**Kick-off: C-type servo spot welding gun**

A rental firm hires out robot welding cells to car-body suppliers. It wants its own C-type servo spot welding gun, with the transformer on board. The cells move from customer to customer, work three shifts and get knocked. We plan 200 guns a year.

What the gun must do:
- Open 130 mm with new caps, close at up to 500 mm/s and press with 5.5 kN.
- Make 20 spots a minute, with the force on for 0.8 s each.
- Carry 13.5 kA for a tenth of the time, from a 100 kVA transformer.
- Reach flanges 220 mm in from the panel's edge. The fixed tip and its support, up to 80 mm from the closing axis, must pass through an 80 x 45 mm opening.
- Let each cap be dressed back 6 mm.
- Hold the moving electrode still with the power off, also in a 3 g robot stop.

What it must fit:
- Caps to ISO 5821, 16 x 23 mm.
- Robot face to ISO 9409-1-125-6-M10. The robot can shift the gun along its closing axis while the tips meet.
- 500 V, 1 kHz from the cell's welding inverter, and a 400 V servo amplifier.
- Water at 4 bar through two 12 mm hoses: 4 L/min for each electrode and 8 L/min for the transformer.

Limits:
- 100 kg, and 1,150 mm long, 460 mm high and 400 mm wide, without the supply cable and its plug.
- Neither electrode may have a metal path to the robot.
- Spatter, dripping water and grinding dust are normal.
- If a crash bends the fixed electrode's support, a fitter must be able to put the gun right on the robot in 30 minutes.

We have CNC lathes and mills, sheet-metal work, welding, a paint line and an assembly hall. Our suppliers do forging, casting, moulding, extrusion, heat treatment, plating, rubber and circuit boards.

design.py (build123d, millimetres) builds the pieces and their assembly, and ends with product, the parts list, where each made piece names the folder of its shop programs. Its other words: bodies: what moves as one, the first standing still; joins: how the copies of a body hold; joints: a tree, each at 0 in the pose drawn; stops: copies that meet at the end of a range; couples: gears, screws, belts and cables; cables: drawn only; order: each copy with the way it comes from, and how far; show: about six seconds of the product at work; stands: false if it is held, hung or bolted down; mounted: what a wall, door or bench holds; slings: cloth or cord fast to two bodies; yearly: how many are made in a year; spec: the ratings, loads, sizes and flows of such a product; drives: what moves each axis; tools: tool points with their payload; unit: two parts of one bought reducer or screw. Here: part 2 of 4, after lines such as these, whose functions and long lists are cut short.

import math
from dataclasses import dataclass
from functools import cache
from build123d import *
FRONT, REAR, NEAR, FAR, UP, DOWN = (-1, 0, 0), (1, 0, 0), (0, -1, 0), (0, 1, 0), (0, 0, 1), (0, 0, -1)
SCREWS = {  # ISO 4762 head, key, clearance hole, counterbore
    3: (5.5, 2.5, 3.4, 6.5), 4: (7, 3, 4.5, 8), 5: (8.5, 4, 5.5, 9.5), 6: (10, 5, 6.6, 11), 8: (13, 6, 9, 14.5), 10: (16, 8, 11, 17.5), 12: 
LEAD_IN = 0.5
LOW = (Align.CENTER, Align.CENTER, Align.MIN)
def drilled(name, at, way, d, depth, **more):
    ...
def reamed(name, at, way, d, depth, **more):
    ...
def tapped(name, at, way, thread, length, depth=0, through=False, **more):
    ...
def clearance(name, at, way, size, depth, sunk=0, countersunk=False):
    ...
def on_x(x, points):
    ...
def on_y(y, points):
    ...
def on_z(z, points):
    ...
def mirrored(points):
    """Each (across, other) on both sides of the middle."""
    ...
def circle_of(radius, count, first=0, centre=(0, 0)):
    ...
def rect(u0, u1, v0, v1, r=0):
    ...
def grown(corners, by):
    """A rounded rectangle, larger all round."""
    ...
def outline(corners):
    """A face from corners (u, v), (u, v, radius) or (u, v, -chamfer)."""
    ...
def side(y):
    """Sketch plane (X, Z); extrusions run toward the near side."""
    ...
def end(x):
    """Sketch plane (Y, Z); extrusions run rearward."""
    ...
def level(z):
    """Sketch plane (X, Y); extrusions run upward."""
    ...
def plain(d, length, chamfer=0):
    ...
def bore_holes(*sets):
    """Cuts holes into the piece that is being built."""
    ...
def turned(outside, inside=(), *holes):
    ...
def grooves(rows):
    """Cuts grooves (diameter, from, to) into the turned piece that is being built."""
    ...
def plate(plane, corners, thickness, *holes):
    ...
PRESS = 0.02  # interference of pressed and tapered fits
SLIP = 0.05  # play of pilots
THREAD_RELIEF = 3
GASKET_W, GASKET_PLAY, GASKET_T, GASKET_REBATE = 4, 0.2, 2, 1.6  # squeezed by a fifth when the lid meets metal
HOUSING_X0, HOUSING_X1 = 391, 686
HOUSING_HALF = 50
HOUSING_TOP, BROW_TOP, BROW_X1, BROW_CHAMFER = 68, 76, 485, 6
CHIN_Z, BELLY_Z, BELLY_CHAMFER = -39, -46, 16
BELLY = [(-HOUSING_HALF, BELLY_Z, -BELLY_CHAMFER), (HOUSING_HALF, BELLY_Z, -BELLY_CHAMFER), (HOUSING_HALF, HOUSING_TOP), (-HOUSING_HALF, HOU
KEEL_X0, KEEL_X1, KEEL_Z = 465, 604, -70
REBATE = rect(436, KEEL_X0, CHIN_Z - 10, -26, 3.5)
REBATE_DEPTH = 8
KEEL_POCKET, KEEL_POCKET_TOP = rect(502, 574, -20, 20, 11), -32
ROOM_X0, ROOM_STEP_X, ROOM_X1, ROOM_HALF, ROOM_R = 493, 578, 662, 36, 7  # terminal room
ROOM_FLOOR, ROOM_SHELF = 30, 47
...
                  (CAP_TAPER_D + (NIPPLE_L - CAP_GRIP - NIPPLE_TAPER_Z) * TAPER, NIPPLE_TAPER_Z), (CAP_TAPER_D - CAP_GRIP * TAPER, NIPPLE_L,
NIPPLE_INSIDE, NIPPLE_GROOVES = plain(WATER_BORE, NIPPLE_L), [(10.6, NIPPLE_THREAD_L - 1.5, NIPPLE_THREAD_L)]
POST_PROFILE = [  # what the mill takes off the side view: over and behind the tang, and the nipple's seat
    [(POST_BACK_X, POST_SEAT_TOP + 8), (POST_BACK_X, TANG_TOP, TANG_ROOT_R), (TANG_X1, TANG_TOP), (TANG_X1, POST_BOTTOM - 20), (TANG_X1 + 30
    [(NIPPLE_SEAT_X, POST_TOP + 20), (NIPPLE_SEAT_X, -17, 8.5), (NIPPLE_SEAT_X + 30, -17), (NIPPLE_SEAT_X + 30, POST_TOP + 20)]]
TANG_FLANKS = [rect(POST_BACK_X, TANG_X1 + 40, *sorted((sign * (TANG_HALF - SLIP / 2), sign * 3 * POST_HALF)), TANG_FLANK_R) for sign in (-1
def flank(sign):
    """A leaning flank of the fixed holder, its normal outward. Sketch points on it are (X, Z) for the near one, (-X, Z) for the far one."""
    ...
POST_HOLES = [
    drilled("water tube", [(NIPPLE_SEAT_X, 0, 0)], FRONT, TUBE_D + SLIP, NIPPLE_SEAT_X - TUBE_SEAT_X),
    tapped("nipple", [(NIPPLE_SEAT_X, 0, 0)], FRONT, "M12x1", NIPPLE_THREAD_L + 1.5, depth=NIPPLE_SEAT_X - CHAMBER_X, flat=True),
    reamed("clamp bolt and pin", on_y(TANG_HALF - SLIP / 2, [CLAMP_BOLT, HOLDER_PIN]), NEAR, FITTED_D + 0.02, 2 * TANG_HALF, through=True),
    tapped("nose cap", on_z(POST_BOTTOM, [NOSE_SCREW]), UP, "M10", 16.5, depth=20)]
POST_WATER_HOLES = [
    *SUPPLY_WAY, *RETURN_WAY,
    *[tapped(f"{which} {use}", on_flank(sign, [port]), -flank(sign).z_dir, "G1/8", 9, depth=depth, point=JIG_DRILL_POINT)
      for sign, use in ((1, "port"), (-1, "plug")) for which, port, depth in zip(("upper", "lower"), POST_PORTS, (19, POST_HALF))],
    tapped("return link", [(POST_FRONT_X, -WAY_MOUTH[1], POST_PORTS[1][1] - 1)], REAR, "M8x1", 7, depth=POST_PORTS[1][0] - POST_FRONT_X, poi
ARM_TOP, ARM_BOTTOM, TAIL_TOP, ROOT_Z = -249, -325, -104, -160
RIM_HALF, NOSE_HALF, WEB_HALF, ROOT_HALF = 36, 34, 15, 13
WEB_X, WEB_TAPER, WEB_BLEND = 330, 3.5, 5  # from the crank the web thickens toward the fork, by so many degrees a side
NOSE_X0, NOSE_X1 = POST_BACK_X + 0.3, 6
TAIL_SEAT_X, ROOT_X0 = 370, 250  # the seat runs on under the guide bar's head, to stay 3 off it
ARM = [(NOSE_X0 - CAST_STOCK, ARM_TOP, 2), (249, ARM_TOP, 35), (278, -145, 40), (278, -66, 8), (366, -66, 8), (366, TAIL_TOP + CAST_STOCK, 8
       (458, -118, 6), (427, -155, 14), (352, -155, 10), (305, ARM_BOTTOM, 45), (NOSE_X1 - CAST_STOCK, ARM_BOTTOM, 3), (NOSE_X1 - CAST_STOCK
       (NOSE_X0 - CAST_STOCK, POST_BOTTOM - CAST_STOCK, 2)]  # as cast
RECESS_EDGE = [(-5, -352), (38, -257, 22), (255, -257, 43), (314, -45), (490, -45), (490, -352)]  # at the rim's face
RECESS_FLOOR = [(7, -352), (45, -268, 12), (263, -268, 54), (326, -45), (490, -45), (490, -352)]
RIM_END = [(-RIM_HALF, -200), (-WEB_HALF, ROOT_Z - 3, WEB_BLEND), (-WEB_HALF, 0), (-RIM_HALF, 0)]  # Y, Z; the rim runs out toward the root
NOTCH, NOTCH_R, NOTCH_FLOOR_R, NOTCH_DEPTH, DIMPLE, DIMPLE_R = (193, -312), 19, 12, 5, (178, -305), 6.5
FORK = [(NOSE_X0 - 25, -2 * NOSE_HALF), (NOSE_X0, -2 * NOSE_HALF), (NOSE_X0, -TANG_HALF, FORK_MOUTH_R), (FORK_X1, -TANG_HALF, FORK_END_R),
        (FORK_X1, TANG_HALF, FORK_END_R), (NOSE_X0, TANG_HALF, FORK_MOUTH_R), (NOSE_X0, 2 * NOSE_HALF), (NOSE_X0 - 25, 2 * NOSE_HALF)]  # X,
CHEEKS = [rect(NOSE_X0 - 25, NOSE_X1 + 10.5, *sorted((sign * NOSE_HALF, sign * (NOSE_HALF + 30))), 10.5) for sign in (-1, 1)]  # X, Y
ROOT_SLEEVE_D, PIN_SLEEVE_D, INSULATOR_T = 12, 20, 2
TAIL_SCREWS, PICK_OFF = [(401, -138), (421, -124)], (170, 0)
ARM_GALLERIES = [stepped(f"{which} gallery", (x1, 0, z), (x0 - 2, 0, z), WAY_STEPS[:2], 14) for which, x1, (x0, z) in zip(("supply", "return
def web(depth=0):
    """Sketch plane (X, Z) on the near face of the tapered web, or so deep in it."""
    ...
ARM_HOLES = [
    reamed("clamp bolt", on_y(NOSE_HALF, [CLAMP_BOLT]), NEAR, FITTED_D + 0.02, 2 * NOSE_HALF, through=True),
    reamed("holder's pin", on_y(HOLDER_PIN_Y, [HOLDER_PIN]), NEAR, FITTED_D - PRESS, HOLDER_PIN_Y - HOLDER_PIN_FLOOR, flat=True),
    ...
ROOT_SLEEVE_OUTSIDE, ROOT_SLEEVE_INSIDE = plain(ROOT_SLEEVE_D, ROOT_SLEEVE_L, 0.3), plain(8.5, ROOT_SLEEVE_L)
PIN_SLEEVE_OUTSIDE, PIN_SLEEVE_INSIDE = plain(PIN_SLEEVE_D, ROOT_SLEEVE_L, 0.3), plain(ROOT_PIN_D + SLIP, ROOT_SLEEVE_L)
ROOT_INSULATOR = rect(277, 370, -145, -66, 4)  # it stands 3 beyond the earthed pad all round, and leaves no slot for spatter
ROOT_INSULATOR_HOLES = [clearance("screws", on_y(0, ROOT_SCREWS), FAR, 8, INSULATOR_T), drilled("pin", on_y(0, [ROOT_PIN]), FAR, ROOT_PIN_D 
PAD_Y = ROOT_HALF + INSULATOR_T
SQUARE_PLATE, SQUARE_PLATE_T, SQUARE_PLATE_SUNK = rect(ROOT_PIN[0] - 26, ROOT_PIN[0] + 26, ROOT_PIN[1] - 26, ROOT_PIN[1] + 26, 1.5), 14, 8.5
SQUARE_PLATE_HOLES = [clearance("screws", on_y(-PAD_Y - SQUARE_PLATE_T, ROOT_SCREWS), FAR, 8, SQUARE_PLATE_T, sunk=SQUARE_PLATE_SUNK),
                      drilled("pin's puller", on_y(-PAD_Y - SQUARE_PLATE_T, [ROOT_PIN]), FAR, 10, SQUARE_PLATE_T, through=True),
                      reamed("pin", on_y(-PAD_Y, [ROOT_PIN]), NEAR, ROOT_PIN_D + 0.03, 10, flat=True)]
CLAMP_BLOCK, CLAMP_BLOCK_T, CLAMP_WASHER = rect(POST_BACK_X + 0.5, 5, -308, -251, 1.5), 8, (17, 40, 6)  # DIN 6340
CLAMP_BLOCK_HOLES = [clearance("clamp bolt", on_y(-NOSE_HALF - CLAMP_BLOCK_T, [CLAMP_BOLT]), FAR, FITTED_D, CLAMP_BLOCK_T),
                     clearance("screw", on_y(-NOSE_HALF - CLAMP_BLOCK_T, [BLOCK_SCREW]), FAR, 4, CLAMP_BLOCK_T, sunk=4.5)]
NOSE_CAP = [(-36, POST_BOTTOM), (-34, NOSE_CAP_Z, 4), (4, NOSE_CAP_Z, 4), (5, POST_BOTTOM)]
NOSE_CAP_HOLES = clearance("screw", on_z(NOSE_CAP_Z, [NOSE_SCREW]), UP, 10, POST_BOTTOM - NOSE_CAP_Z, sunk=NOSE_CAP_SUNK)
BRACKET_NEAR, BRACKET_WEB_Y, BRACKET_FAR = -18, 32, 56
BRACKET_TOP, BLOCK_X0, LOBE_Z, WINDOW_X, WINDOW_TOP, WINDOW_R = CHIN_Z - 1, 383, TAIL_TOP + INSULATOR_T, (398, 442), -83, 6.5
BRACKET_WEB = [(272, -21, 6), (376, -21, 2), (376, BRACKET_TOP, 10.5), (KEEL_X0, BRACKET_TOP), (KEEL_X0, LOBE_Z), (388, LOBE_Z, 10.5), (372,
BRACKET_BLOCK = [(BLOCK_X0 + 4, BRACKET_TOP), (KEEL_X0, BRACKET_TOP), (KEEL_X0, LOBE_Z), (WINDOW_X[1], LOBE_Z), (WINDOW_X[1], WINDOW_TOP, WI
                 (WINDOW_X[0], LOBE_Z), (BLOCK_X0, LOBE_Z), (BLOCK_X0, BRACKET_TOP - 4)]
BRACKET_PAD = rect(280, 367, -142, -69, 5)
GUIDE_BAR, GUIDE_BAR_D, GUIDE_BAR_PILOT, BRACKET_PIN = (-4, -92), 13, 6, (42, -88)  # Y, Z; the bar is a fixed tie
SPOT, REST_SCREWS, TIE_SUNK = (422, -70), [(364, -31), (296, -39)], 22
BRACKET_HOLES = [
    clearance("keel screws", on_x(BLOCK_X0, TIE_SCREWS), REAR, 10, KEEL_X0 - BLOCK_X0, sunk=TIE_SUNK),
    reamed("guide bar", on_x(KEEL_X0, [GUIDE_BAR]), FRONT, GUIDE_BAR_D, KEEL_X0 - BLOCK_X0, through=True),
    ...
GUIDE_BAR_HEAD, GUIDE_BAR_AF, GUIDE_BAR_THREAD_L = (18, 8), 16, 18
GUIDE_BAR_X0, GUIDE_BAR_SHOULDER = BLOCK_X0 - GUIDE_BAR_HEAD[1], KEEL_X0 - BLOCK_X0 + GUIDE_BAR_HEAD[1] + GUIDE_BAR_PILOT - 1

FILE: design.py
GUIDE_BAR_OUTSIDE = [(GUIDE_BAR_HEAD[0], 0, -1), GUIDE_BAR_HEAD, (GUIDE_BAR_D - SLIP, GUIDE_BAR_HEAD[1]), (GUIDE_BAR_D - SLIP, GUIDE_BAR_SHOULDER, -LEAD_IN),
                     (10, GUIDE_BAR_SHOULDER), (10, GUIDE_BAR_SHOULDER + GUIDE_BAR_THREAD_L, -1)]
GUIDE_BAR_GROOVES = [(7.7, GUIDE_BAR_SHOULDER, GUIDE_BAR_SHOULDER + THREAD_RELIEF)]
TAIL_PAD = rect(BLOCK_X0 - 3, 455, -ROOT_HALF - 3, ROOT_HALF + 3, 1)  # under both lobes of the bracket
REST_X, REST_TOP, REST_BOTTOM, REST_FAR, REST_LIP_TOP, REST_T = (282, 376), -4.5, -50, 146, 17, 3  # the ram's return hose and sense lead lie in it
REST_HOLES = clearance("screws", on_y(BRACKET_FAR, REST_SCREWS), FAR, 8, REST_T)

# ---------------------------------------------------------------- frame
FRAME_HALF, PLATE_T = 65, 15
FRAME_X1, FRAME_BOTTOM, FRAME_LIP_TOP, FRAME_STEP_Z = 612, -162, -50, KEEL_Z - 2
FRAME_POCKET, FRAME_FLOOR = rect(494, 602, -36, 36, 11), -148
PLATE_SCREWS = [(487, -83), (599, -83), (487, -124), (599, -124), (487, -148), (543, -148), (599, -148)]
SMALL_SCREWS = [(511, -83), (572, -83), (572, -126)]
BOX_SIDE_SCREWS = {-1: [(830, -154), (824, -212)], 1: [(780, -158), (780, -214)]}  # the far pair clears the robot adapter
TRANSFORMER_SCREWS = [(x, y) for y, x in mirrored([(22, 510), (22, 548)])]
TRANSFORMER_PINS, TRANSFORMER_PIN = [(x, y) for y, x in mirrored([(44, 510)])], (8, 20)  # they line its terminals up with the bus bars
DIAMOND_D, DIAMOND_LAND, DIAMOND_FLANK = 7.97, 1.6, 30  # the second pin bears only across the line of the two, so their distance may stray by 0.13
DIAMOND_L = 22  # it fills both blind holes, whose floors keep it in place
BUFFER_SCREWS = [(-52, -136), (-29, -150)]
FRAME_HOLES = [holes for sign, way, which in ((-1, FAR, "near"), (1, NEAR, "far")) for holes in (
    tapped(f"{which} plate", on_y(sign * FRAME_HALF, PLATE_SCREWS), way, "M10", 22),
    tapped(f"{which} plate, small screws", on_y(sign * FRAME_HALF, SMALL_SCREWS), way, "M6", 14),
    clearance(f"keel, {which}", on_y(sign * FRAME_HALF, KEEL_SCREWS), way, 10, FRAME_HALF - HOUSING_HALF))] + [
    clearance("transformer", on_z(FRAME_FLOOR, TRANSFORMER_SCREWS), DOWN, 10, FRAME_FLOOR - FRAME_BOTTOM),
    reamed("transformer's pins", on_z(FRAME_BOTTOM, TRANSFORMER_PINS), UP, TRANSFORMER_PIN[0] - PRESS, TRANSFORMER_PIN[1] / 2 + 1),
    tapped("guide bar", on_x(KEEL_X0, [GUIDE_BAR]), REAR, "M10", FRAME_POCKET[0][0] - KEEL_X0, through=True),
    reamed("guide bar's pilot", on_x(KEEL_X0, [GUIDE_BAR]), REAR, GUIDE_BAR_D, GUIDE_BAR_PILOT, flat=True),
    reamed("dowel", on_x(KEEL_X0, [BRACKET_PIN]), REAR, 10 - PRESS, 12),
    tapped("shunt buffer", on_x(KEEL_X0, BUFFER_SCREWS), REAR, "M5", 12)]
BOSS, BOSS_D, BOSS_T, BOSS_GROOVES = (870, -188), 92, 6, (72, 50, 36, 18)
SIDE_PLATE = [(468, -69, 1), (603, -69, 20), (947, -140, 2), (945, -255, 3), (887, -255, 20), (474, -166, 2), (474, -139, 5.5), (468, -139)]
PLATE_SUNK, TUBE_OD, TUBE_ID, TUBE_SPIGOT_D, TUBE_SPIGOT_L = 9, 56, 25, 40, 5  # cross tube
NECK_OD, ADAPTER_NECK_L, ADAPTER_FLANGE, ADAPTER_FLATS, ADAPTER_PILOT = 90, 85, (150, 16), 126, (54, 3)  # the neck leaves 75 over the robot's bolts, for a torque wrench
ADAPTER_BORE, ADAPTER_FLOOR = 44, 18.5  # the tie bolt bears on this floor
ROBOT_PCD, ROBOT_SPIGOT, PLATE_SLOPE = 125, (80, 6), -12  # ISO 9409-1-125-6-M10
ADAPTER_SCREWS, ADAPTER_PINS = circle_of(36, 6, 30), circle_of(36, 2)  # the pins carry 1100 N m at 3 g
MAINS_CLAMP, LEAD_CLAMPS, UNION, LEAD_SEAT = (650, -140), [(620, -184), (750, -208)], (18, 44), 3.2  # on the far plate
TWIN_CLAMPS = {UNION[0]: (15, 21, 6), LEAD_SEAT: (6, 6, 4)}  # seats off the middle, height, screw


def side_plate_holes(sign):
    face, inward, outward = sign * (FRAME_HALF + PLATE_T), (0, -sign, 0), (0, sign, 0)
    screws = [clearance("frame", on_y(face, PLATE_SCREWS), inward, 10, PLATE_T, sunk=PLATE_SUNK), clearance("frame, small screws", on_y(face, SMALL_SCREWS), inward, 6, PLATE_T, sunk=6.5),
              clearance("terminal box", on_y(face, BOX_SIDE_SCREWS[sign]), inward, 5, PLATE_T, sunk=5.5)]
    if sign < 0:
        return screws + [reamed("cross tube", on_y(sign * FRAME_HALF, [BOSS]), outward, TUBE_SPIGOT_D, PLATE_T, through=True)]
    around, pins = ([(BOSS[0] + (robot_face() * Pos(at)).position.X, BOSS[1] + (robot_face() * Pos(at)).position.Z) for at in points] for points in (ADAPTER_SCREWS, ADAPTER_PINS))
    return screws + [reamed("adapter's pilot", on_y(face, [BOSS]), inward, ADAPTER_PILOT[0], ADAPTER_PILOT[1] + 0.5, flat=True),
                     reamed("cross tube", on_y(face - ADAPTER_PILOT[1] - 0.5, [BOSS]), inward, TUBE_SPIGOT_D, PLATE_T - ADAPTER_PILOT[1] - 0.5, through=True),
                     tapped("hose clamp", on_y(face, [MAINS_CLAMP]), inward, "M6", 10.5, depth=12.5), tapped("lead clamps", on_y(face, LEAD_CLAMPS), inward, "M4", 9.5),
                     clearance("adapter", on_y(FRAME_HALF, around), outward, 8, PLATE_T, sunk=8.5), reamed("adapter's pins", on_y(face, pins), inward, 10.02, PLATE_T, through=True)]


def robot_face():
    """Turns the robot adapter's own frame to the far side, its flats along the side plate."""
    return Rot(0, -PLATE_SLOPE, 0) * Rot(-90, 0, 0)


CROSS_TUBE_L = 2 * (FRAME_HALF + TUBE_SPIGOT_L)
CROSS_TUBE_OUTSIDE = [(TUBE_SPIGOT_D - SLIP, 0, -LEAD_IN), (TUBE_SPIGOT_D - SLIP, TUBE_SPIGOT_L), (TUBE_OD, TUBE_SPIGOT_L, -LEAD_IN), (TUBE_OD, CROSS_TUBE_L - TUBE_SPIGOT_L, -LEAD_IN),
                      (TUBE_SPIGOT_D - SLIP, CROSS_TUBE_L - TUBE_SPIGOT_L), (TUBE_SPIGOT_D - SLIP, CROSS_TUBE_L, -LEAD_IN)]
CROSS_TUBE_INSIDE = plain(TUBE_ID, CROSS_TUBE_L)
BOSS_L, BOSS_GROOVE = BOSS_T + 36, (2, 1)
BOSS_HUB_D, BOSS_HUB_L, BOSS_ROOT_R = TUBE_SPIGOT_D - 1, 7, 2  # the hub fills the near plate's bore, and carries the tie bolt's pull out to its edge
BOSS_OUTSIDE = [(BOSS_D, 0, -2), (BOSS_D, BOSS_T), (BOSS_HUB_D, BOSS_T), (BOSS_HUB_D, BOSS_T + BOSS_HUB_L, -1),
                (TUBE_ID - 0.4, BOSS_T + BOSS_HUB_L, BOSS_ROOT_R), (TUBE_ID - 0.4, BOSS_L, -1)]
BOSS_HOLES = [tapped("tie bolt", [(0, 0, BOSS_L)], DOWN, "M12", 22.5)]
ADAPTER_FACE = ADAPTER_PILOT[1] + ADAPTER_NECK_L + ADAPTER_FLANGE[1]
ROBOT_ADAPTER_OUTSIDE = [(ADAPTER_PILOT[0] - SLIP, 0, -LEAD_IN), (ADAPTER_PILOT[0] - SLIP, ADAPTER_PILOT[1]), (NECK_OD, ADAPTER_PILOT[1], -1), (NECK_OD, ADAPTER_FACE - ADAPTER_FLANGE[1], 2),
                         (ADAPTER_FLANGE[0], ADAPTER_FACE - ADAPTER_FLANGE[1], -1), (ADAPTER_FLANGE[0], ADAPTER_FACE, -1), (ROBOT_SPIGOT[0] - 0.03, ADAPTER_FACE),
                         (ROBOT_SPIGOT[0] - 0.03, ADAPTER_FACE + ROBOT_SPIGOT[1], -1)]
ROBOT_ADAPTER_INSIDE = [(SCREWS[12][2], 0), (SCREWS[12][2], ADAPTER_FLOOR), (ADAPTER_BORE, ADAPTER_FLOOR), (ADAPTER_BORE, ADAPTER_FACE + ROBOT_SPIGOT[1])]
ROBOT_ADAPTER_HOLES = [clearance("robot bolts", on_z(ADAPTER_FACE, circle_of(ROBOT_PCD / 2, 6)), DOWN, 10, ADAPTER_FLANGE[1]),
                       reamed("robot dowel", on_z(ADAPTER_FACE, circle_of(ROBOT_PCD / 2, 1, 30)), DOWN, 10, ADAPTER_FLANGE[1], through=True),
                       tapped("side plate", on_z(ADAPTER_PILOT[1], ADAPTER_SCREWS), UP, "M8", 22), reamed("pins", on_z(ADAPTER_PILOT[1], ADAPTER_PINS), UP, 10 - PRESS, 13)]
RATING_PLATE, RATING_PLATE_R, RATING_PLATE_AT, RATING_PLATE_TURN = (79, 36, 1), 3, (668, -133), -5

# ---------------------------------------------------------------- transformer, terminal box and cable
TRANSFORMER_BOTTOM, RECTIFIER_X, CASE_X0, CASE_X1, BOX_X0 = -288, 497, 524, 746, 767
TRANSFORMER_Z = (FRAME_BOTTOM + TRANSFORMER_BOTTOM) / 2
PAD_X, PAD_Z, PLUS_PAD_Y, MINUS_PAD_Y = 462, (-254, -206), (-60, -28), (14, 60)
PLUS_SCREWS, MINUS_SCREWS = [(-48, -217), (-48, -243)], [(47, -217), (47, -243)]  # Y, Z
FERRULE, TRANSFORMER_INLET, END_FRAME_SCREWS, DRAIN = (-48, -193), (510, -245), [(508, -195), (508, -257)], (506, -30)
CORE_X, CORE_HALF, CORE_T, CORE_HEIGHT = (565, 705), 58, 15, 57
COIL_X, COIL_HEIGHT, COIL_WIDTH, PRIMARY_T, SECONDARY_T, BARRIER_T = (534, 736), 82, 25, 7.5, 5, 1
TAB_SCREWS, PRIMARY_TAB, PRIMARY_TAB_Z, PRIMARY_TAB_W = [(787, k * 22) for k in (-1, 0, 1)], (773, 795), (-208, -196), 14  # U, earth and V, screwed from above
LIVE_TABS, EARTH_TAB = TAB_SCREWS[::2], TAB_SCREWS[1:2]
LUG_T, LUG_BARREL, LUG_BARREL_X, PRIMARY_WIRE_D = 3, (11, 26), 803, 8
BOX_TOP, BOX_STEP_X, BOX_BOTTOM, BOX_STEP_HALF, BOX_STEP_TOP, BOX_REAR_X, BOX_X1 = -146, 800, -280, 57, -226, 838, 910
BOX = [(BOX_X0, BOX_TOP), (BOX_REAR_X, BOX_TOP, 3), (BOX_REAR_X, BOX_STEP_TOP, 10.5), (BOX_X1, BOX_STEP_TOP, 3), (BOX_X1, -255, 6), (893, BOX_BOTTOM), (BOX_X0, BOX_BOTTOM)]
BOX_SIDE_STEP = [(BOX_STEP_X, BOX_BOTTOM), (BOX_X1 + 20, BOX_BOTTOM), (BOX_X1 + 20, BOX_STEP_TOP + 12), (BOX_REAR_X, BOX_STEP_TOP + 12), (BOX_REAR_X, BOX_STEP_TOP), (BOX_STEP_X, BOX_STEP_TOP, 10.5)]
BOX_ROOM_HALF, BOX_FRONT_ROOM_X1 = 36, 815
BOX_FRONT_ROOM, BOX_SHAFT, BOX_SHAFT_FLOOR = rect(-BOX_ROOM_HALF, BOX_ROOM_HALF, -272, -170, 11), rect(775, BOX_FRONT_ROOM_X1, -BOX_ROOM_HALF, BOX_ROOM_HALF, 11), -182
LID, LID_T, LID_SCREWS = rect(BOX_X0, 829, -55, 55, 4), 5, [(x, y) for y, x in mirrored([(47, 787), (47, 821)])]  # between the side plates
LID_HOLES = clearance("screws", on_z(BOX_TOP + LID_T, LID_SCREWS), DOWN, 5, LID_T)
BOX_LOW_ROOM, BOX_LOW_ROOM_TOP = rect(775, 878, -47, 47, 11), -238
BOX_SCREWS, BOX_SUNK = mirrored([(45, -176), (45, -197)]), 21
BOX_EARTH, BOX_SOCKET, BOX_VENT, BOX_GLAND = (808, -247), (842, -258), (865, -260), (850, -262)  # the gland, on the far side
BOTTOM_SCREWS = [(x, y) for y, x in mirrored([(56, 783), (35, 887)])]
KEEPER_X, KEEPER_TOP, KEEPER_T, KEEPER_NOTCH_R = (813, 888), -265, 10, 10
KEEPER_SCREWS = [(x, -BOX_STEP_HALF - KEEPER_T / 2) for x in (821, 881)]
BOTTOM_T, CABLE_X, RECEPTACLE_D = 6, 806, 40
BOX_WALL = BOX_STEP_HALF - BOX_LOW_ROOM[2][1]
BOX_HOLES = [
    clearance("transformer", on_x(BOX_REAR_X, BOX_SCREWS), FRONT, 8, BOX_REAR_X - BOX_X0, sunk=BOX_SUNK),
    tapped("near plate", on_y(-FRAME_HALF, BOX_SIDE_SCREWS[-1]), FAR, "M5", 12), tapped("far plate", on_y(FRAME_HALF, BOX_SIDE_SCREWS[1]), NEAR, "M5", 12),
    tapped("earth screw", on_y(-BOX_STEP_HALF, [BOX_EARTH]), FAR, "M8", BOX_WALL, through=True),
    tapped("socket and vent", on_y(-BOX_STEP_HALF, [BOX_SOCKET, BOX_VENT]), FAR, "M16x1.5", BOX_WALL + 2, through=True),
    tapped("gland", on_y(BOX_STEP_HALF, [BOX_GLAND]), NEAR, "M16x1.5", BOX_WALL, through=True),
    tapped("bottom plate", on_z(BOX_BOTTOM, BOTTOM_SCREWS), UP, "M5", 12), tapped("lid", on_z(BOX_TOP, LID_SCREWS), DOWN, "M5", 13)]
BOTTOM_PLATE = [(BOX_X0, -68, 2), (895, -68, 10), (925, -30, 10), (925, 30, 10), (895, 68, 10), (BOX_X0, 68, 2)]
BOTTOM_PLATE_HOLES = [drilled("receptacle", [(CABLE_X, 0, BOX_BOTTOM - BOTTOM_T)], UP, RECEPTACLE_D + 0.5, BOTTOM_T, through=True),
                      drilled("dress pack's strap", [(911, 0, BOX_BOTTOM - BOTTOM_T)], UP, 11, BOTTOM_T, through=True),
                      clearance("box", on_z(BOX_BOTTOM - BOTTOM_T, BOTTOM_SCREWS), UP, 5, BOTTOM_T, countersunk=True),
                      clearance("keeper bar", on_z(BOX_BOTTOM - BOTTOM_T, KEEPER_SCREWS), UP, 4, BOTTOM_T, countersunk=True)]
KEEPER_HOLES = tapped("bottom plate", on_z(BOX_BOTTOM, KEEPER_SCREWS), UP, "M4", 8)
CABLE_D, CABLE_Z0, CABLE_BEND_Z, CABLE_LEAN, CABLE_CLAMP_Z = 27, -396, -530, 3, -513
CABLE_BANDS, CABLE_END_D = (-477, -614), 22

# ---------------------------------------------------------------- bus bars, guard and manifold
BAR_X0, BAR_BOTTOM, LEG_X0, LEG_X1, LEG_BOTTOM = 236, -179, 400, 420, -256
LOWER_ELBOW, BAR_GALLERY = (282, -178), (-68, -169)
LOWER_CONDUCTOR = [(BAR_X0, SHUNT_BOTTOM), (LEG_X1, SHUNT_BOTTOM), (LEG_X1, LEG_BOTTOM), (LEG_X0, LEG_BOTTOM), (LEG_X0, BAR_BOTTOM, 10.5), (296, BAR_BOTTOM, 10.5), (290, -188, 4),
                   (274, -188, 4), (268, BAR_BOTTOM, 10.5), (BAR_X0, BAR_BOTTOM)]
LEG_PORT, BLOCK_PORT, GUARD_SCREWS, BAR_BOSS_Z = (410, -68), (430, -68), [(245, -71), (255, -71)], LOWER_CONDUCTOR[6][1]  # X, Y
LOWER_CONDUCTOR_HOLES = [
    tapped("gallery", on_x(LEG_X1, [BAR_GALLERY]), FRONT, "G1/4", 7, depth=LEG_X1 - LOWER_ELBOW[0] - 1),
    tapped("inlet", on_z(LEG_BOTTOM, [LEG_PORT]), UP, "G1/8", 8, depth=BAR_GALLERY[1] - LEG_BOTTOM),
    tapped("outlet", on_y(LANE_NEAR, [LOWER_ELBOW]), FAR, "G1/4", 9, depth=14),
    clearance("shunt", on_z(SHUNT_BOTTOM, LOWER_LUG_SCREWS), DOWN, 8, SHUNT_BOTTOM - BAR_BOTTOM),
    drilled("rear shunt screw's seat", on_z(BAR_BOSS_Z, LOWER_LUG_SCREWS[1:]), UP, 17, BAR_BOTTOM - BAR_BOSS_Z, flat=True),
    tapped("guard", on_z(BAR_BOTTOM, GUARD_SCREWS), UP, "M4", 12.5),
    clearance("terminal", on_x(LEG_X1, PLUS_SCREWS), FRONT, 10, LEG_X1 - LEG_X0)]
BLOCK_STEP_X, BLOCK_PLUGS, BLOCK_MARK = 440, [(428, FERRULE[1]), (433, -239)], (429, -218)
TERMINAL_BLOCK = [(LEG_X1, -153, 1), (BLOCK_STEP_X, -153), (BLOCK_STEP_X, PAD_Z[1]), (PAD_X, PAD_Z[1]), (PAD_X, LEG_BOTTOM), (LEG_X1, LEG_BOTTOM)]
FERRULE_D, FERRULE_SPIGOT, O_RING_CORD = 20, (12, 6), 2
TERMINAL_BLOCK_HOLES = [
    drilled("water way", on_x(BLOCK_STEP_X, [FERRULE]), FRONT, 7, BLOCK_STEP_X - BLOCK_PLUGS[0][0]),
    reamed("ferrule", on_x(BLOCK_STEP_X, [FERRULE]), FRONT, FERRULE_SPIGOT[0], FERRULE_SPIGOT[1] + 0.5, flat=True),
    tapped("cross way", on_y(LANE_NEAR, BLOCK_PLUGS[:1]), FAR, "G1/8", 9, depth=FERRULE[0] - LANE_NEAR),
    tapped("drain", on_y(LANE_NEAR, BLOCK_PLUGS[1:]), FAR, "G1/8", 9, depth=13),
    drilled("test point", on_y(LANE_NEAR, [BLOCK_MARK]), FAR, 5, 2),
    tapped("outlet", on_z(LEG_BOTTOM, [BLOCK_PORT]), UP, "G1/8", 8, depth=FERRULE[1] - LEG_BOTTOM),
    clearance("terminal", on_x(PAD_X, PLUS_SCREWS), FRONT, 10, PAD_X - LEG_X1)]
FERRULE_L = KEEL_X0 - BLOCK_STEP_X + 2 * FERRULE_SPIGOT[1] - 0.4  # its end play lets the block seat on the terminal
FERRULE_OUTSIDE = [(FERRULE_SPIGOT[0] - 0.1, 0, -0.4), (FERRULE_SPIGOT[0] - 0.1, FERRULE_SPIGOT[1]), (FERRULE_D, FERRULE_SPIGOT[1], -1), (FERRULE_D, FERRULE_L - FERRULE_SPIGOT[1], -1),
                   (FERRULE_SPIGOT[0] - 0.1, FERRULE_L - FERRULE_SPIGOT[1]), (FERRULE_SPIGOT[0] - 0.1, FERRULE_L, -0.4)]
FERRULE_INSIDE = plain(6, FERRULE_L)
FERRULE_GROOVES = [(8.7, z - 1.3, z + 1.3) for z in (FERRULE_SPIGOT[1] / 2, FERRULE_L - FERRULE_SPIGOT[1] / 2)]  # diameter, from, to
MANIFOLD_X0, MANIFOLD_X1, MANIFOLD_TOP, MANIFOLD_BOTTOM, MANIFOLD_Y = 370, 388, -182, -304, (8, 118)
MANIFOLD = rect(*MANIFOLD_Y, MANIFOLD_BOTTOM, MANIFOLD_TOP, 4)
RETURN_FAR, RETURN_FOOT_X, RETURN_FOOT_FAR, RETURN_FOOT_Z = 33, 442, 62, (-286, PAD_Z[1] + 2)
RETURN_CONDUCTOR = [(MANIFOLD_X1, -111, 2), (438, -111, 6), (438, -170, 10.5), (PAD_X, -170), (PAD_X, RETURN_FOOT_Z[0]), (RETURN_FOOT_X, RETURN_FOOT_Z[0]),
                    (RETURN_FOOT_X, LEG_BOTTOM, 10.5), (MANIFOLD_X1, LEG_BOTTOM)]
MANIFOLD_SCREWS = [((ROOT_HALF + RETURN_FAR) / 2, z) for z in (-200, -240)]
RETURN_CONDUCTOR_HOLES = [clearance("arm", on_y(RETURN_FAR, TAIL_SCREWS), NEAR, 10, RETURN_FAR - ROOT_HALF), clearance("terminal", on_x(PAD_X, MINUS_SCREWS), FRONT, 10, PAD_X - RETURN_FOOT_X),
                          tapped("manifold", on_x(MANIFOLD_X1, MANIFOLD_SCREWS), REAR, "M6", 14)]
SUPPLY_Y, RETURN_Y, MANIFOLD_MID = 77, 103, (MANIFOLD_X0 + MANIFOLD_X1) / 2
TO_TRANSFORMER, TO_MOVING, FROM_MOVING, FROM_TRANSFORMER = (SUPPLY_Y, TRANSFORMER_INLET[1]), (SUPPLY_Y, -276), (MANIFOLD_MID, MANIFOLD_Y[1], -205), (RETURN_Y, -268)
TO_FIXED, FROM_FIXED = (SUPPLY_Y, -294), (RETURN_Y, -294)
MANIFOLD_HOLES = [
    tapped("galleries", [(MANIFOLD_MID, y, MANIFOLD_TOP) for y in (SUPPLY_Y, RETURN_Y)], DOWN, "G1/4", 9, depth=116),
    tapped("rear ports", on_x(MANIFOLD_X1, [TO_TRANSFORMER, TO_MOVING, FROM_TRANSFORMER]), FRONT, "G1/8", 7, depth=10),
    tapped("far port", [FROM_MOVING], NEAR, "G1/8", 7, depth=MANIFOLD_Y[1] - RETURN_Y),
    tapped("front ports", on_x(MANIFOLD_X0, [TO_FIXED, FROM_FIXED]), REAR, "G1/8", 7, depth=10),
    clearance("screws", on_x(MANIFOLD_X0, MANIFOLD_SCREWS), REAR, 6, MANIFOLD_X1 - MANIFOLD_X0, sunk=9)]
CLAMP_BAR_T = 10
CLAMP_BAR = rect(241, LOWER_LUG_X[1], LANE_NEAR + 2, LANE_FAR - 2, 3)
CLAMP_BAR_HOLES = tapped("shunt screws", on_z(SHUNT_BOTTOM + SHUNT_T + CLAMP_BAR_T, LOWER_LUG_SCREWS), DOWN, "M8", CLAMP_BAR_T, through=True)
BUFFER_X0, BUFFER, BUFFER_SUNK = 442, rect(-62, -20, -180, -128, 2), 8
BUFFER_HOLES = clearance("screws", on_x(BUFFER_X0, BUFFER_SCREWS), REAR, 5, KEEL_X0 - BUFFER_X0, sunk=BUFFER_SUNK)
GUARD_T, GUARD_X, GUARD_TOP, GUARD_FOOT_X1, GUARD_NOTCH_Z, GUARD_FOOT_FAR = 5, (240, 296), -58, 260, -166, -63
GUARD_SHIELD = [(GUARD_FOOT_X1, GUARD_NOTCH_Z, 3), (GUARD_X[1], GUARD_NOTCH_Z, 3), (GUARD_X[1], GUARD_TOP, 3), (GUARD_X[0], GUARD_TOP, 3)]
GUARD_BEND_R = 8
GUARD_Y, GUARD_FOOT_Z = LANE_NEAR - 16, BAR_BOTTOM - INSULATOR_T  # its inner faces
GUARD_PAD, GUARD_BUSH, GUARD_BUSH_FLANGE = rect(GUARD_X[0] - 3, GUARD_FOOT_X1 + 2, LANE_NEAR - 4, GUARD_FOOT_FAR + 3, 1), (4.2, 6, 4.8), (9.5, 2)  # they keep the guard dead
GUARD_HOLES = drilled("bushes", on_z(GUARD_FOOT_Z, GUARD_SCREWS), DOWN, GUARD_BUSH[1] + 0.3, GUARD_T, through=True)
GUARD_PAD_HOLES = clearance("screws", on_z(BAR_BOTTOM, GUARD_SCREWS), DOWN, 4, INSULATOR_T)

BIG_HOSE, SMALL_HOSE = 12, 8
FITTINGS = {BIG_HOSE: ("G1/4", 17, 17.5, 15, 26), SMALL_HOSE: ("G1/8", 13, 14, 12, 22)}  # thread, hexagon, body, height of the hose, reach
STRAIGHT_L = 15
STUD_L, BRASS_ELBOW_HEIGHTS = {BIG_HOSE: 7, SMALL_HOSE: 5.5}, (36, 12)
UPPER_ELBOW_AIM, LOWER_ELBOW_AIM, POST_ELBOW_AIMS = 7, -12, (-45, -60)  # degrees above rearward
ARM_ELBOW_AIMS, MAIN_ELBOW_AIMS = (165, 190, 35, 20), (15, 0)  # the second pair in degrees outward
PLUG_L, SOCKET_THREAD_L, SENSE_LEAD_D = {"G1/8": 8, "G1/4": 5, "M8x1": 5.5, "M16x1.5": 6}, 10, 3

# ---------------------------------------------------------------- what bought units bring
RING_TERMINAL, RING_TERMINAL_L = (8.4, 14, 1), 22
BRAKE_KEY_X = BEARING_CAP_X1 + BRAKE_FLANGE + BRAKE_HUB[1] / 2
NUT_X0 = ROD_X1 - NUT_NOSE_L
NUT_GROOVES = [(33, GREASE_X - NUT_X0 - 1.5, GREASE_X - NUT_X0 + 1.5)]  # leads the grease round to the nut's port
BALL_NUT_HOLES = [drilled("grease", [(-NUT_THREAD[0] / 2, 0, GREASE_X - NUT_X0)], REAR, GREASE_D, NUT_THREAD[0] / 2, through=True),
                  drilled("air", on_z(0, circle_of(13.5, 3)), UP, 3, NUT_NOSE_L + NUT_L, through=True)]  # they vent the rod's bore past the ball tracks
SCREW_END_HOLES = tapped("encoder hub", [(0, 0, SCREW_X1 - SCREW_X0)], DOWN, "M3", 8)
MOTOR_PLUG_HOLES = clearance("screws", on_z(ROOM_FLOOR + MOTOR_PLUG_EAR, MOTOR_PLUG_SCREWS), DOWN, 3, MOTOR_PLUG_EAR)
ENCODER_HOLES = clearance("screws", on_z(ENCODER_EAR_T, ENCODER_SCREWS), DOWN, 3, ENCODER_EAR_T)
PAD_X1, DIODE_X, DIODE_D, BAND_T, BAND_W, CABLE_END_L = 484, 492, 38, 0.8, 19, 136
PRIMARY_Y = [(k - 2.5) * (PRIMARY_T + SECONDARY_T + 2 * BARRIER_T) - PRIMARY_T / 2 for k in range(6)]
PLUS_HOLES, MINUS_HOLES = (tapped("bus bar", on_x(PAD_X, screws), REAR, "M10", 20, depth=21) for screws in (PLUS_SCREWS, MINUS_SCREWS))
END_FRAME_HOLES = [tapped("frame", on_z(FRAME_BOTTOM, TRANSFORMER_SCREWS[:2]), DOWN, "M10", 20, through=True),
                   tapped("water inlet", on_y(FRAME_HALF, [TRANSFORMER_INLET]), NEAR, "G1/8", 11, through=True)]
END_FRAME_PINS = reamed("pins", on_z(FRAME_BOTTOM, TRANSFORMER_PINS), DOWN, TRANSFORMER_PIN[0] + 0.02, TRANSFORMER_PIN[1] / 2 + 1)
TAB_HOLES = tapped("cable lug", [(TAB_SCREWS[0][0], 0, PRIMARY_TAB_Z[1])], DOWN, "M8", PRIMARY_TAB_Z[1] - PRIMARY_TAB_Z[0], through=True)
CASE_HOLES = tapped("frame", on_z(FRAME_BOTTOM, TRANSFORMER_SCREWS[2:]), DOWN, "M10", 19, depth=21, through=True)
REAR_FRAME_HOLES = tapped("terminal box", on_x(BOX_X0, BOX_SCREWS), FRONT, "M8", 18, depth=19)

# ================================================================ made pieces: actuator
@cache
def make_housing():
    with BuildPart() as housing:
        with BuildSketch(end(HOUSING_X0)):
            add(outline(rect(-HOUSING_HALF, HOUSING_HALF, CHIN_Z, HOUSING_TOP)))
        extrude(amount=KEEL_X1 - HOUSING_X0)
        with BuildSketch(end(KEEL_X1)):  # round the stator
            add(outline(BELLY))
        extrude(amount=HOUSING_X1 - KEEL_X1)
        with BuildSketch(end(HOUSING_X0)):  # brow
            add(outline([(-HOUSING_HALF, HOUSING_TOP), (HOUSING_HALF, HOUSING_TOP), (HOUSING_HALF, BROW_TOP, -BROW_CHAMFER), (-HOUSING_HALF, BROW_TOP, -BROW_CHAMFER)]))
        extrude(amount=BROW_X1 - HOUSING_X0)
        with BuildSketch(end(KEEL_X0)):  # keel
            add(outline(rect(-HOUSING_HALF, HOUSING_HALF, KEEL_Z, CHIN_Z)))
        extrude(amount=KEEL_X1 - KEEL_X0)
        for y in (-HOUSING_HALF + REBATE_DEPTH, HOUSING_HALF):
            with BuildSketch(side(y)):
                add(outline([(x, z, r if z > CHIN_Z else 0) for x, z, r in REBATE]))
            extrude(amount=REBATE_DEPTH, mode=Mode.SUBTRACT)
        with BuildSketch(level(KEEL_Z)):
            add(outline(KEEL_POCKET))
        extrude(amount=KEEL_POCKET_TOP - KEEL_Z, mode=Mode.SUBTRACT)
        for x1, floor in ((ROOM_X1, ROOM_SHELF), (ROOM_STEP_X, ROOM_FLOOR)):  # terminal room
            with BuildSketch(level(floor)):
                add(outline(rect(ROOM_X0, x1, -ROOM_HALF, ROOM_HALF, ROOM_R)))
            extrude(amount=HOUSING_TOP - floor, mode=Mode.SUBTRACT)
        with BuildSketch(level(HOUSING_TOP)):
            add(outline(grown(ROOM, GASKET_W)))
        extrude(amount=-GASKET_REBATE, mode=Mode.SUBTRACT)
        for d, floor in HOUSING_BORES:
            with BuildSketch(end(floor)):
                Circle(d / 2)
            extrude(amount=HOUSING_X1 - floor, mode=Mode.SUBTRACT)
        for d, mouth in ((HOUSING_BORES[0][0], HOUSING_X1), (HOUSING_BORES[2][0], HOUSING_BORES[1][1])):  # lead-ins for the stator and the front bearing
            with Locations(end(mouth - LEAD_IN)):
                Cone(d / 2, d / 2 + LEAD_IN, LEAD_IN, align=LOW, mode=Mode.SUBTRACT)
        bore_holes(*HOUSING_HOLES)
    return housing.part


def make_top_cover():
    return plate(level(HOUSING_TOP), COVER, COVER_T, COVER_HOLES)


def gasket(mouth):
    with BuildPart() as seal:
        with BuildSketch():
            add(outline(grown(mouth, GASKET_W - GASKET_PLAY)))
            add(outline(mouth), mode=Mode.SUBTRACT)
        extrude(amount=GASKET_T)
    return seal.part


def make_cover_gasket():
    return gasket(ROOM)


def make_front_cap():
    return plate(end(HOUSING_X0 - FRONT_CAP_T), FRONT_CAP, FRONT_CAP_T, *FRONT_CAP_HOLES)


def make_bearing_flange():
    with BuildPart() as flange:
        with BuildSketch(end(HOUSING_X1)):
            add(outline(FLANGE))
        extrude(amount=FLANGE_X1 - HOUSING_X1)
        for d, x0, x1 in ((STATOR_OD, HOUSING_X1 - SPIGOT_L, HOUSING_X1), (PILOT_D - 2 * SLIP, FLANGE_X1, FLANGE_X1 + PILOT_L), (HUB_D, FLANGE_X1, HUB_X1)):
            with BuildSketch(end(x0)):
                Circle(d / 2)
            extrude(amount=x1 - x0)
        chamfer(flange.faces().sort_by(Axis.X)[0].edges(), LEAD_IN)
        bore_holes(*FLANGE_HOLES)
    return flange.part


def make_rotor_shaft():
    with BuildPart() as shaft:
        add(turned(ROTOR_OUTSIDE, ROTOR_INSIDE))
        with BuildSketch(level(ROTOR_FLOOR_X - ROTOR_X0)):  # keyway
            Rectangle(JOURNAL_D / 2 + HUB_KEYWAY, KEY[0], align=(Align.MIN, Align.CENTER))
        extrude(amount=ROTOR_X1 - ROTOR_FLOOR_X, mode=Mode.SUBTRACT)
    return shaft.part


def make_clamp_washer():
    return turned(CLAMP_WASHER_OUTSIDE, CLAMP_WASHER_INSIDE)


def make_bearing_cap():
    return turned(BEARING_CAP_OUTSIDE, BEARING_CAP_INSIDE, *BEARING_CAP_HOLES)


def make_encoder_stay():
    return turned(STAY_OUTSIDE, STAY_INSIDE, *STAY_HOLES)


@cache
def can_blank():
    """The can's outside as cast, parted at Y = 0, with stock on the rim."""
    rim = [FLANGE_X1 - CAST_STOCK, CAN_RIM_X1, *CAN_RIM_Z]
    with BuildPart() as blank:
        with BuildSketch(side(0)):
            add(outline(CAN_SIDE))
        extrude(amount=CAN_HALF, taper=CAN_DRAFT)
        lean = CAN_HALF * math.tan(math.radians(CAN_DRAFT))
        shoulder = [(x + lean * (1 if x < CAN_RIM_X1 else -1), z + lean * (1 if z < 0 else -1), r - lean) for x, z, r in CAN_SIDE]
        loft([side(-CAN_HALF) * outline(shoulder), side(-CAN_PANEL_HALF) * outline(CAN_PANEL)], ruled=True)
        loft([side(y) * outline(rect(rim[0] + dx, rim[1] - dx, rim[2] + dz, rim[3] - dz))
              for y, dx, dz in ((0, 0, 0), (CAN_RIM_CHAMFER - CAN_RIM_HALF, 0.9, 0.9), (-CAN_RIM_HALF, 1, CAN_RIM_CHAMFER))], ruled=True)
        mirror(about=Plane.XZ)
    return blank.part


def can_room():
    """The cored hollow, open through the rim's stock."""
    with BuildPart() as room:
        with BuildSketch(end(CAN_ROOM_X1)):
            add(outline(CAN_ROOM))
        extrude(amount=FLANGE_X1 - 2 * CAST_STOCK - CAN_ROOM_X1)
        fillet(room.faces().sort_by(Axis.X)[-1].edges(), CAN_FLOOR_R)
    return room.part


def make_can():
    with BuildPart() as can:
        add(can_blank())
        split(bisect_by=end(FLANGE_X1), keep=Keep.TOP)
        add(can_room(), mode=Mode.SUBTRACT)
        with BuildSketch(end(FLANGE_X1)):  # register for the flange's pilot
            Circle(PILOT_D / 2)
        extrude(amount=PILOT_L + 0.5, mode=Mode.SUBTRACT)
        bore_holes(*CAN_HOLES)
    return can.part


def make_terminal_board():
    return plate(level(0), rect(-BOARD_SIZE[0] / 2, BOARD_SIZE[0] / 2, -BOARD_SIZE[1] / 2, BOARD_SIZE[1] / 2), BOARD_T,
                 drilled("screws", on_z(BOARD_T, BOARD_HOLES), DOWN, 3.2, BOARD_T, through=True))


# ================================================================ made pieces: ram
def make_rod():
    return turned(ROD_OUTSIDE, ROD_INSIDE_CLOSED, *ROD_HOLES)


def make_guide_rod():
    return turned(GUIDE_OUTSIDE, (), *GUIDE_HOLES)


def make_stop_collar():
    return turned(COLLAR_OUTSIDE, (), COLLAR_HOLES)


def make_rod_head():
    return plate(end(HEAD_X0), HEAD, HEAD_X1 - HEAD_X0, *HEAD_HOLES)


def make_head_insulator():
    return plate(end(HOLDER_X1), HEAD_INSULATOR, HEAD_INSULATOR_T, HEAD_INSULATOR_HOLES)


def make_head_bush():
    return turned(HEAD_BUSH_OUTSIDE, HEAD_BUSH_INSIDE)


def make_moving_holder():
    with BuildPart() as holder:
        for x0, x1, y0, y1, top in ((HOLDER_X0, HOLDER_X1, HOLDER_NEAR, HOLDER_FAR, HOLDER_TOP), (HOLDER_X0, FOOT_X1, HOLDER_NEAR, WING_Y, HOLDER_TOP),
                                    (FOOT_X0, FOOT_X1, LANE_NEAR, WING_Y, FOOT_TOP), (HOLDER_X0, HOLDER_X1, -CREST_HALF, CREST_HALF, CREST_TOP),
                                    (LUG_X0, HOLDER_X1, -CREST_HALF, CREST_HALF, LUG_TOP)):  # body, spatter wing, foot, crest, screw lug
            with BuildSketch(level(SHUNT_TOP)):
                add(outline(rect(x0, x1, y0, y1)))
            extrude(amount=top - SHUNT_TOP)
        bore_holes(*MOVING_HOLDER_HOLES)
        add(end(HOLDER_X0) * turned(SEAL_MOUTH), mode=Mode.SUBTRACT)
    return holder.part


def make_electrode_adapter():
    with BuildPart() as adapter:
        add(turned(ADAPTER_OUTSIDE, ADAPTER_INSIDE))
        grooves(ADAPTER_GROOVES)
        with BuildSketch(level(HEX_X0 - ADAPTER_X0)):
            Circle(HEX_ROUND_D)
            RegularPolygon(HEX_AF / 2, 6, major_radius=False, rotation=30, mode=Mode.SUBTRACT)
        extrude(amount=HEX_X1 - HEX_X0, mode=Mode.SUBTRACT)
        bore_holes(*ADAPTER_HOLES)
    return adapter.part


def make_shank_nut():
    with BuildPart() as nut:
        add(turned(SHANK_NUT_OUTSIDE, SHANK_NUT_INSIDE))
        Box(2 * SHANK_NUT_AF, SHANK_NUT_AF, SHANK_NUT_L, align=LOW, mode=Mode.INTERSECT)
    return nut.part


def make_shank():
    return turned(SHANK_OUTSIDE, SHANK_INSIDE)


def make_shank_sleeve():
    return turned(SLEEVE_OUTSIDE, SLEEVE_INSIDE)


def make_spatter_tab():
    with BuildPart() as tab:
        with BuildSketch(side(TAB_R)):
            add(outline([(TAB_X, 0), (TAB_X + TAB_T, 0), (TAB_X + TAB_T, TAB_TOP, 2 * TAB_T), (TAB_X0, TAB_TOP), (TAB_X0, TAB_TOP - TAB_T), (TAB_X, TAB_TOP - TAB_T, TAB_T)]))
        extrude(amount=2 * TAB_R)
        with Locations(end(TAB_X)):
            Cylinder(TAB_R, TAB_T, align=LOW)
            Cylinder(TAB_BORE / 2, TAB_T, align=LOW, mode=Mode.SUBTRACT)
    return tab.part


def make_sense_lug():
    (near, far), base, t = SENSE_LUG_Y, HEX_AF / 2, SENSE_LUG_T
    return plate(end(SENSE_LUG_X - SENSE_LUG_W / 2), [(far, base), (far, base + t), (near + t, base + t, t), (near + t, SENSE_LUG_TOP), (near, SENSE_LUG_TOP), (near, base, 2 * t)], SENSE_LUG_W,
                 clearance("screw", [(SENSE_LUG_X, SENSE_SCREW_Y, base + t)], DOWN, 4, t), SENSE_EYE_HOLES)


def water_tube(x0, x1):
    return turned(plain(TUBE_D, x1 - x0), plain(TUBE_D - 2 * TUBE_WALL, x1 - x0))


def make_long_water_tube():
    return water_tube(*MOVING_TUBE_X)


def make_short_water_tube():
    with BuildPart() as tube:
        add(Pos(0, 0, -TUBE_D) * water_tube(FIXED_TUBE_X[0] - TUBE_D, FIXED_TUBE_X[1]))
        split(bisect_by=Plane.XY.rotated((0, -45, 0)), keep=Keep.TOP)
    return tube.part


# ================================================================ made pieces: fixed side
@cache
def holder_blank():
    """The fixed holder as cast, parted at Y = 0."""
    with BuildPart() as blank:
        for corners, half in ((POST, POST_HALF + 1), (CAST_TANG, TANG_HALF + CAST_STOCK)):
            with BuildSketch(side(0)):
                add(outline(corners))
            extrude(amount=half, taper=COPPER_DRAFT)
        split(bisect_by=flank(-1), keep=Keep.BOTTOM)
        mirror(about=Plane.XZ)
    return blank.part


@cache
def make_fixed_holder():
    with BuildPart() as holder:
        add(holder_blank())
        split(bisect_by=level(POST_BOTTOM), keep=Keep.TOP)
        with BuildSketch(level(POST_BOTTOM)):
            add([outline(corners) for corners in TANG_FLANKS])
        extrude(amount=TANG_TOP + TANG_ROOT_R - POST_BOTTOM, mode=Mode.SUBTRACT)
        with BuildSketch(side(0)):
            add([outline(corners) for corners in POST_PROFILE])
        extrude(amount=POST_HALF + 1, both=True, mode=Mode.SUBTRACT)
        bore_holes(*POST_HOLES, *POST_WATER_HOLES)
    return holder.part


def make_cap_nipple():
    with BuildPart() as nipple:
        add(turned(NIPPLE_OUTSIDE, NIPPLE_INSIDE))
        grooves(NIPPLE_GROOVES)
        Box(NIPPLE_AF, 2 * NIPPLE_AF, NIPPLE_L, align=LOW, mode=Mode.INTERSECT)
    return nipple.part


def arm_recess():
    """The hollow of the near side, from the rim down to the web."""
    with BuildPart() as recess:
        loft([web() * outline(RECESS_FLOOR), side(-RIM_HALF) * outline(RECESS_EDGE)], ruled=True)
        floor = max(recess.faces(), key=lambda face: face.normal_at().Y)
        fillet([edge for edge in floor.edges() if edge.center().X < WEB_X and edge.center().Z > ARM_BOTTOM], WEB_BLEND)
        split(bisect_by=side(-WEB_HALF), keep=Keep.TOP)
    return recess.part


@cache
def arm_blank():
    """The arm as cast, parted at Y = 0."""
    with BuildPart() as blank:
        with BuildSketch(side(0)):
            add(outline(ARM))
        extrude(amount=RIM_HALF, taper=COPPER_DRAFT)
        add(arm_recess(), mode=Mode.SUBTRACT)
        with BuildSketch(end(ROOT_X0)):
            add(outline(RIM_END))
        extrude(amount=WEB_X - ROOT_X0, mode=Mode.SUBTRACT)
        notch = [outline([(NOTCH[0] - r, ARM_BOTTOM - 9), (NOTCH[0] + r, ARM_BOTTOM - 9), (NOTCH[0] + r, NOTCH[1] + r, r - 0.5), (NOTCH[0] - r, NOTCH[1] + r, r - 0.5)]) for r in (NOTCH_FLOOR_R, NOTCH_R)]
        loft([web(NOTCH_DEPTH) * notch[0], web() * notch[1]], ruled=True, mode=Mode.SUBTRACT)
        with Locations(web(NOTCH_DEPTH - 1) * Pos(DIMPLE)):
            Cone(DIMPLE_R - 2, DIMPLE_R + 0.5, NOTCH_DEPTH, align=LOW, mode=Mode.SUBTRACT)
        mirror(about=Plane.XZ)
    return blank.part


@cache
def make_arm():
    over = 20
    with BuildPart() as arm:
        add(arm_blank())
        with BuildSketch(side(RIM_HALF)):  # seats of the nose cap and the tail pad
            add(outline(rect(NOSE_X0 - over, NOSE_X1, ARM_BOTTOM - over, POST_BOTTOM)))
            add(outline(rect(TAIL_SEAT_X, KEEL_X0, TAIL_TOP, TAIL_TOP + over)))
        extrude(amount=2 * RIM_HALF, mode=Mode.SUBTRACT)
        for y in (-ROOT_HALF, ROOT_HALF + over):  # the root's faces
            with BuildSketch(side(y)):
                add(outline(rect(ROOT_X0, KEEL_X0, ROOT_Z, 0)))
            extrude(amount=over, mode=Mode.SUBTRACT)
        with BuildSketch(level(ARM_BOTTOM)):  # the nose's cheeks
            add([outline(cheek) for cheek in CHEEKS])
        extrude(amount=ARM_TOP + 1 - ARM_BOTTOM, mode=Mode.SUBTRACT)
        with BuildSketch(level(ARM_BOTTOM)):  # fork for the holder's tang
            add(outline(FORK))
        extrude(amount=ARM_TOP + 1 - ARM_BOTTOM, mode=Mode.SUBTRACT)
        bore_holes(*ARM_HOLES, *ARM_GALLERIES[0], *ARM_GALLERIES[1])
    return arm.part


def make_clamp_block():
    return plate(side(-NOSE_HALF), CLAMP_BLOCK, CLAMP_BLOCK_T, *CLAMP_BLOCK_HOLES)


def make_nose_cap():
    return plate(side(NOSE_HALF), NOSE_CAP, 2 * NOSE_HALF, NOSE_CAP_HOLES)


def make_root_insulator():
    return plate(side(INSULATOR_T), ROOT_INSULATOR, INSULATOR_T, *ROOT_INSULATOR_HOLES)


def make_root_sleeve():
    return turned(ROOT_SLEEVE_OUTSIDE, ROOT_SLEEVE_INSIDE)


def make_pin_sleeve():
    return turned(PIN_SLEEVE_OUTSIDE, PIN_SLEEVE_INSIDE)


def make_tail_pad():
    return plate(level(TAIL_TOP), TAIL_PAD, INSULATOR_T)


def make_square_plate():
    return plate(side(-PAD_Y), SQUARE_PLATE, SQUARE_PLATE_T, *SQUARE_PLATE_HOLES)


def make_arm_bracket():
    with BuildPart() as bracket:
        for corners, near in ((BRACKET_WEB, BRACKET_WEB_Y), (BRACKET_PAD, PAD_Y), (BRACKET_BLOCK, BRACKET_NEAR)):
            with BuildSketch(side(BRACKET_FAR)):
                add(outline(corners))
            extrude(amount=BRACKET_FAR - near)
        bore_holes(*BRACKET_HOLES)
    return bracket.part

def make_guide_bar():
    with BuildPart() as bar:
        add(turned(GUIDE_BAR_OUTSIDE))
        grooves(GUIDE_BAR_GROOVES)
        with BuildSketch():
            Circle(GUIDE_BAR_HEAD[0])
            RegularPolygon(GUIDE_BAR_AF / 2, 6, major_radius=False, mode=Mode.SUBTRACT)
        extrude(amount=GUIDE_BAR_HEAD[1], mode=Mode.SUBTRACT)
    return bar.part


def make_hose_rest():
    y, t = BRACKET_FAR, REST_T
    return plate(end(REST_X[0]), [(y, REST_BOTTOM), (y + t, REST_BOTTOM), (y + t, REST_TOP - t, t), (REST_FAR, REST_TOP - t, 2 * t), (REST_FAR, REST_LIP_TOP), (REST_FAR - t, REST_LIP_TOP),
                                  (REST_FAR - t, REST_TOP, t), (y, REST_TOP, 2 * t)], REST_X[1] - REST_X[0], REST_HOLES)


# ================================================================ made pieces: frame
def make_centre_frame():
    with BuildPart() as frame:
        with BuildSketch(side(FRAME_HALF)):
            add(outline([(KEEL_X0, FRAME_BOTTOM), (FRAME_X1, FRAME_BOTTOM), (FRAME_X1, FRAME_STEP_Z), (KEEL_X1, FRAME_STEP_Z), (KEEL_X1, FRAME_LIP_TOP), (KEEL_X0, FRAME_LIP_TOP)]))
        extrude(amount=2 * FRAME_HALF)
        with BuildSketch(level(KEEL_Z)):  # channel for the housing's keel
            add(outline(rect(KEEL_X0, FRAME_X1, -HOUSING_HALF - SLIP / 2, HOUSING_HALF + SLIP / 2)))
        extrude(amount=FRAME_LIP_TOP - KEEL_Z, mode=Mode.SUBTRACT)
        with BuildSketch(level(FRAME_FLOOR)):
            add(outline(FRAME_POCKET))
        extrude(amount=KEEL_Z - FRAME_FLOOR, mode=Mode.SUBTRACT)
        bore_holes(*FRAME_HOLES)
    return frame.part


def make_near_plate():
    return plate(side(-FRAME_HALF), SIDE_PLATE, PLATE_T, *side_plate_holes(-1))


def make_far_plate():
    return plate(side(FRAME_HALF + PLATE_T), SIDE_PLATE, PLATE_T, *side_plate_holes(1))


def make_cross_tube():
    return turned(CROSS_TUBE_OUTSIDE, CROSS_TUBE_INSIDE)


def make_boss():
    with BuildPart() as boss:
        add(turned(BOSS_OUTSIDE, (), *BOSS_HOLES))
        with BuildSketch():
            for d in BOSS_GROOVES:
                Circle((d + BOSS_GROOVE[0]) / 2)
                Circle((d - BOSS_GROOVE[0]) / 2, mode=Mode.SUBTRACT)
        extrude(amount=BOSS_GROOVE[1], mode=Mode.SUBTRACT)
    return boss.part


def make_robot_adapter():
    with BuildPart() as adapter:
        add(turned(ROBOT_ADAPTER_OUTSIDE, ROBOT_ADAPTER_INSIDE))
        Box(2 * ADAPTER_FLANGE[0], ADAPTER_FLATS, 2 * ADAPTER_FACE, align=LOW, mode=Mode.INTERSECT)
        bore_holes(*ROBOT_ADAPTER_HOLES)
    return adapter.part


def make_rating_plate():
    length, height, thickness = RATING_PLATE
    return plate(level(0), rect(-length / 2, length / 2, -height / 2, height / 2, RATING_PLATE_R), thickness)


def make_terminal_box():
    with BuildPart() as box:
        with BuildSketch(side(FRAME_HALF)):
            add(outline(BOX))
        extrude(amount=2 * FRAME_HALF)
        for y in (-BOX_STEP_HALF, FRAME_HALF):  # the sides step back behind the sockets
            with BuildSketch(side(y)):
                add(outline(BOX_SIDE_STEP))
            extrude(amount=FRAME_HALF - BOX_STEP_HALF, mode=Mode.SUBTRACT)
        with BuildSketch(end(BOX_X0)):
            add(outline(BOX_FRONT_ROOM))
        extrude(amount=BOX_FRONT_ROOM_X1 - BOX_X0, mode=Mode.SUBTRACT)
        for corners, floor in ((BOX_SHAFT, BOX_SHAFT_FLOOR), (grown(BOX_SHAFT, GASKET_W), BOX_TOP - GASKET_REBATE)):  # the way to the terminals' screws
            with BuildSketch(level(floor)):
                add(outline(corners))
            extrude(amount=BOX_TOP - floor, mode=Mode.SUBTRACT)
        with BuildSketch(level(BOX_BOTTOM)):
            add(outline(BOX_LOW_ROOM))
        extrude(amount=BOX_LOW_ROOM_TOP - BOX_BOTTOM, mode=Mode.SUBTRACT)
        with BuildSketch(level(BOX_BOTTOM)):
            add(outline(grown(BOX_LOW_ROOM, GASKET_W)))
        extrude(amount=GASKET_REBATE, mode=Mode.SUBTRACT)
        bore_holes(*BOX_HOLES)
    return box.part


def make_box_gasket():
    return gasket(BOX_LOW_ROOM)


def make_box_lid():
    return plate(level(BOX_TOP), LID, LID_T, LID_HOLES)


def make_lid_gasket():
    return gasket(BOX_SHAFT)
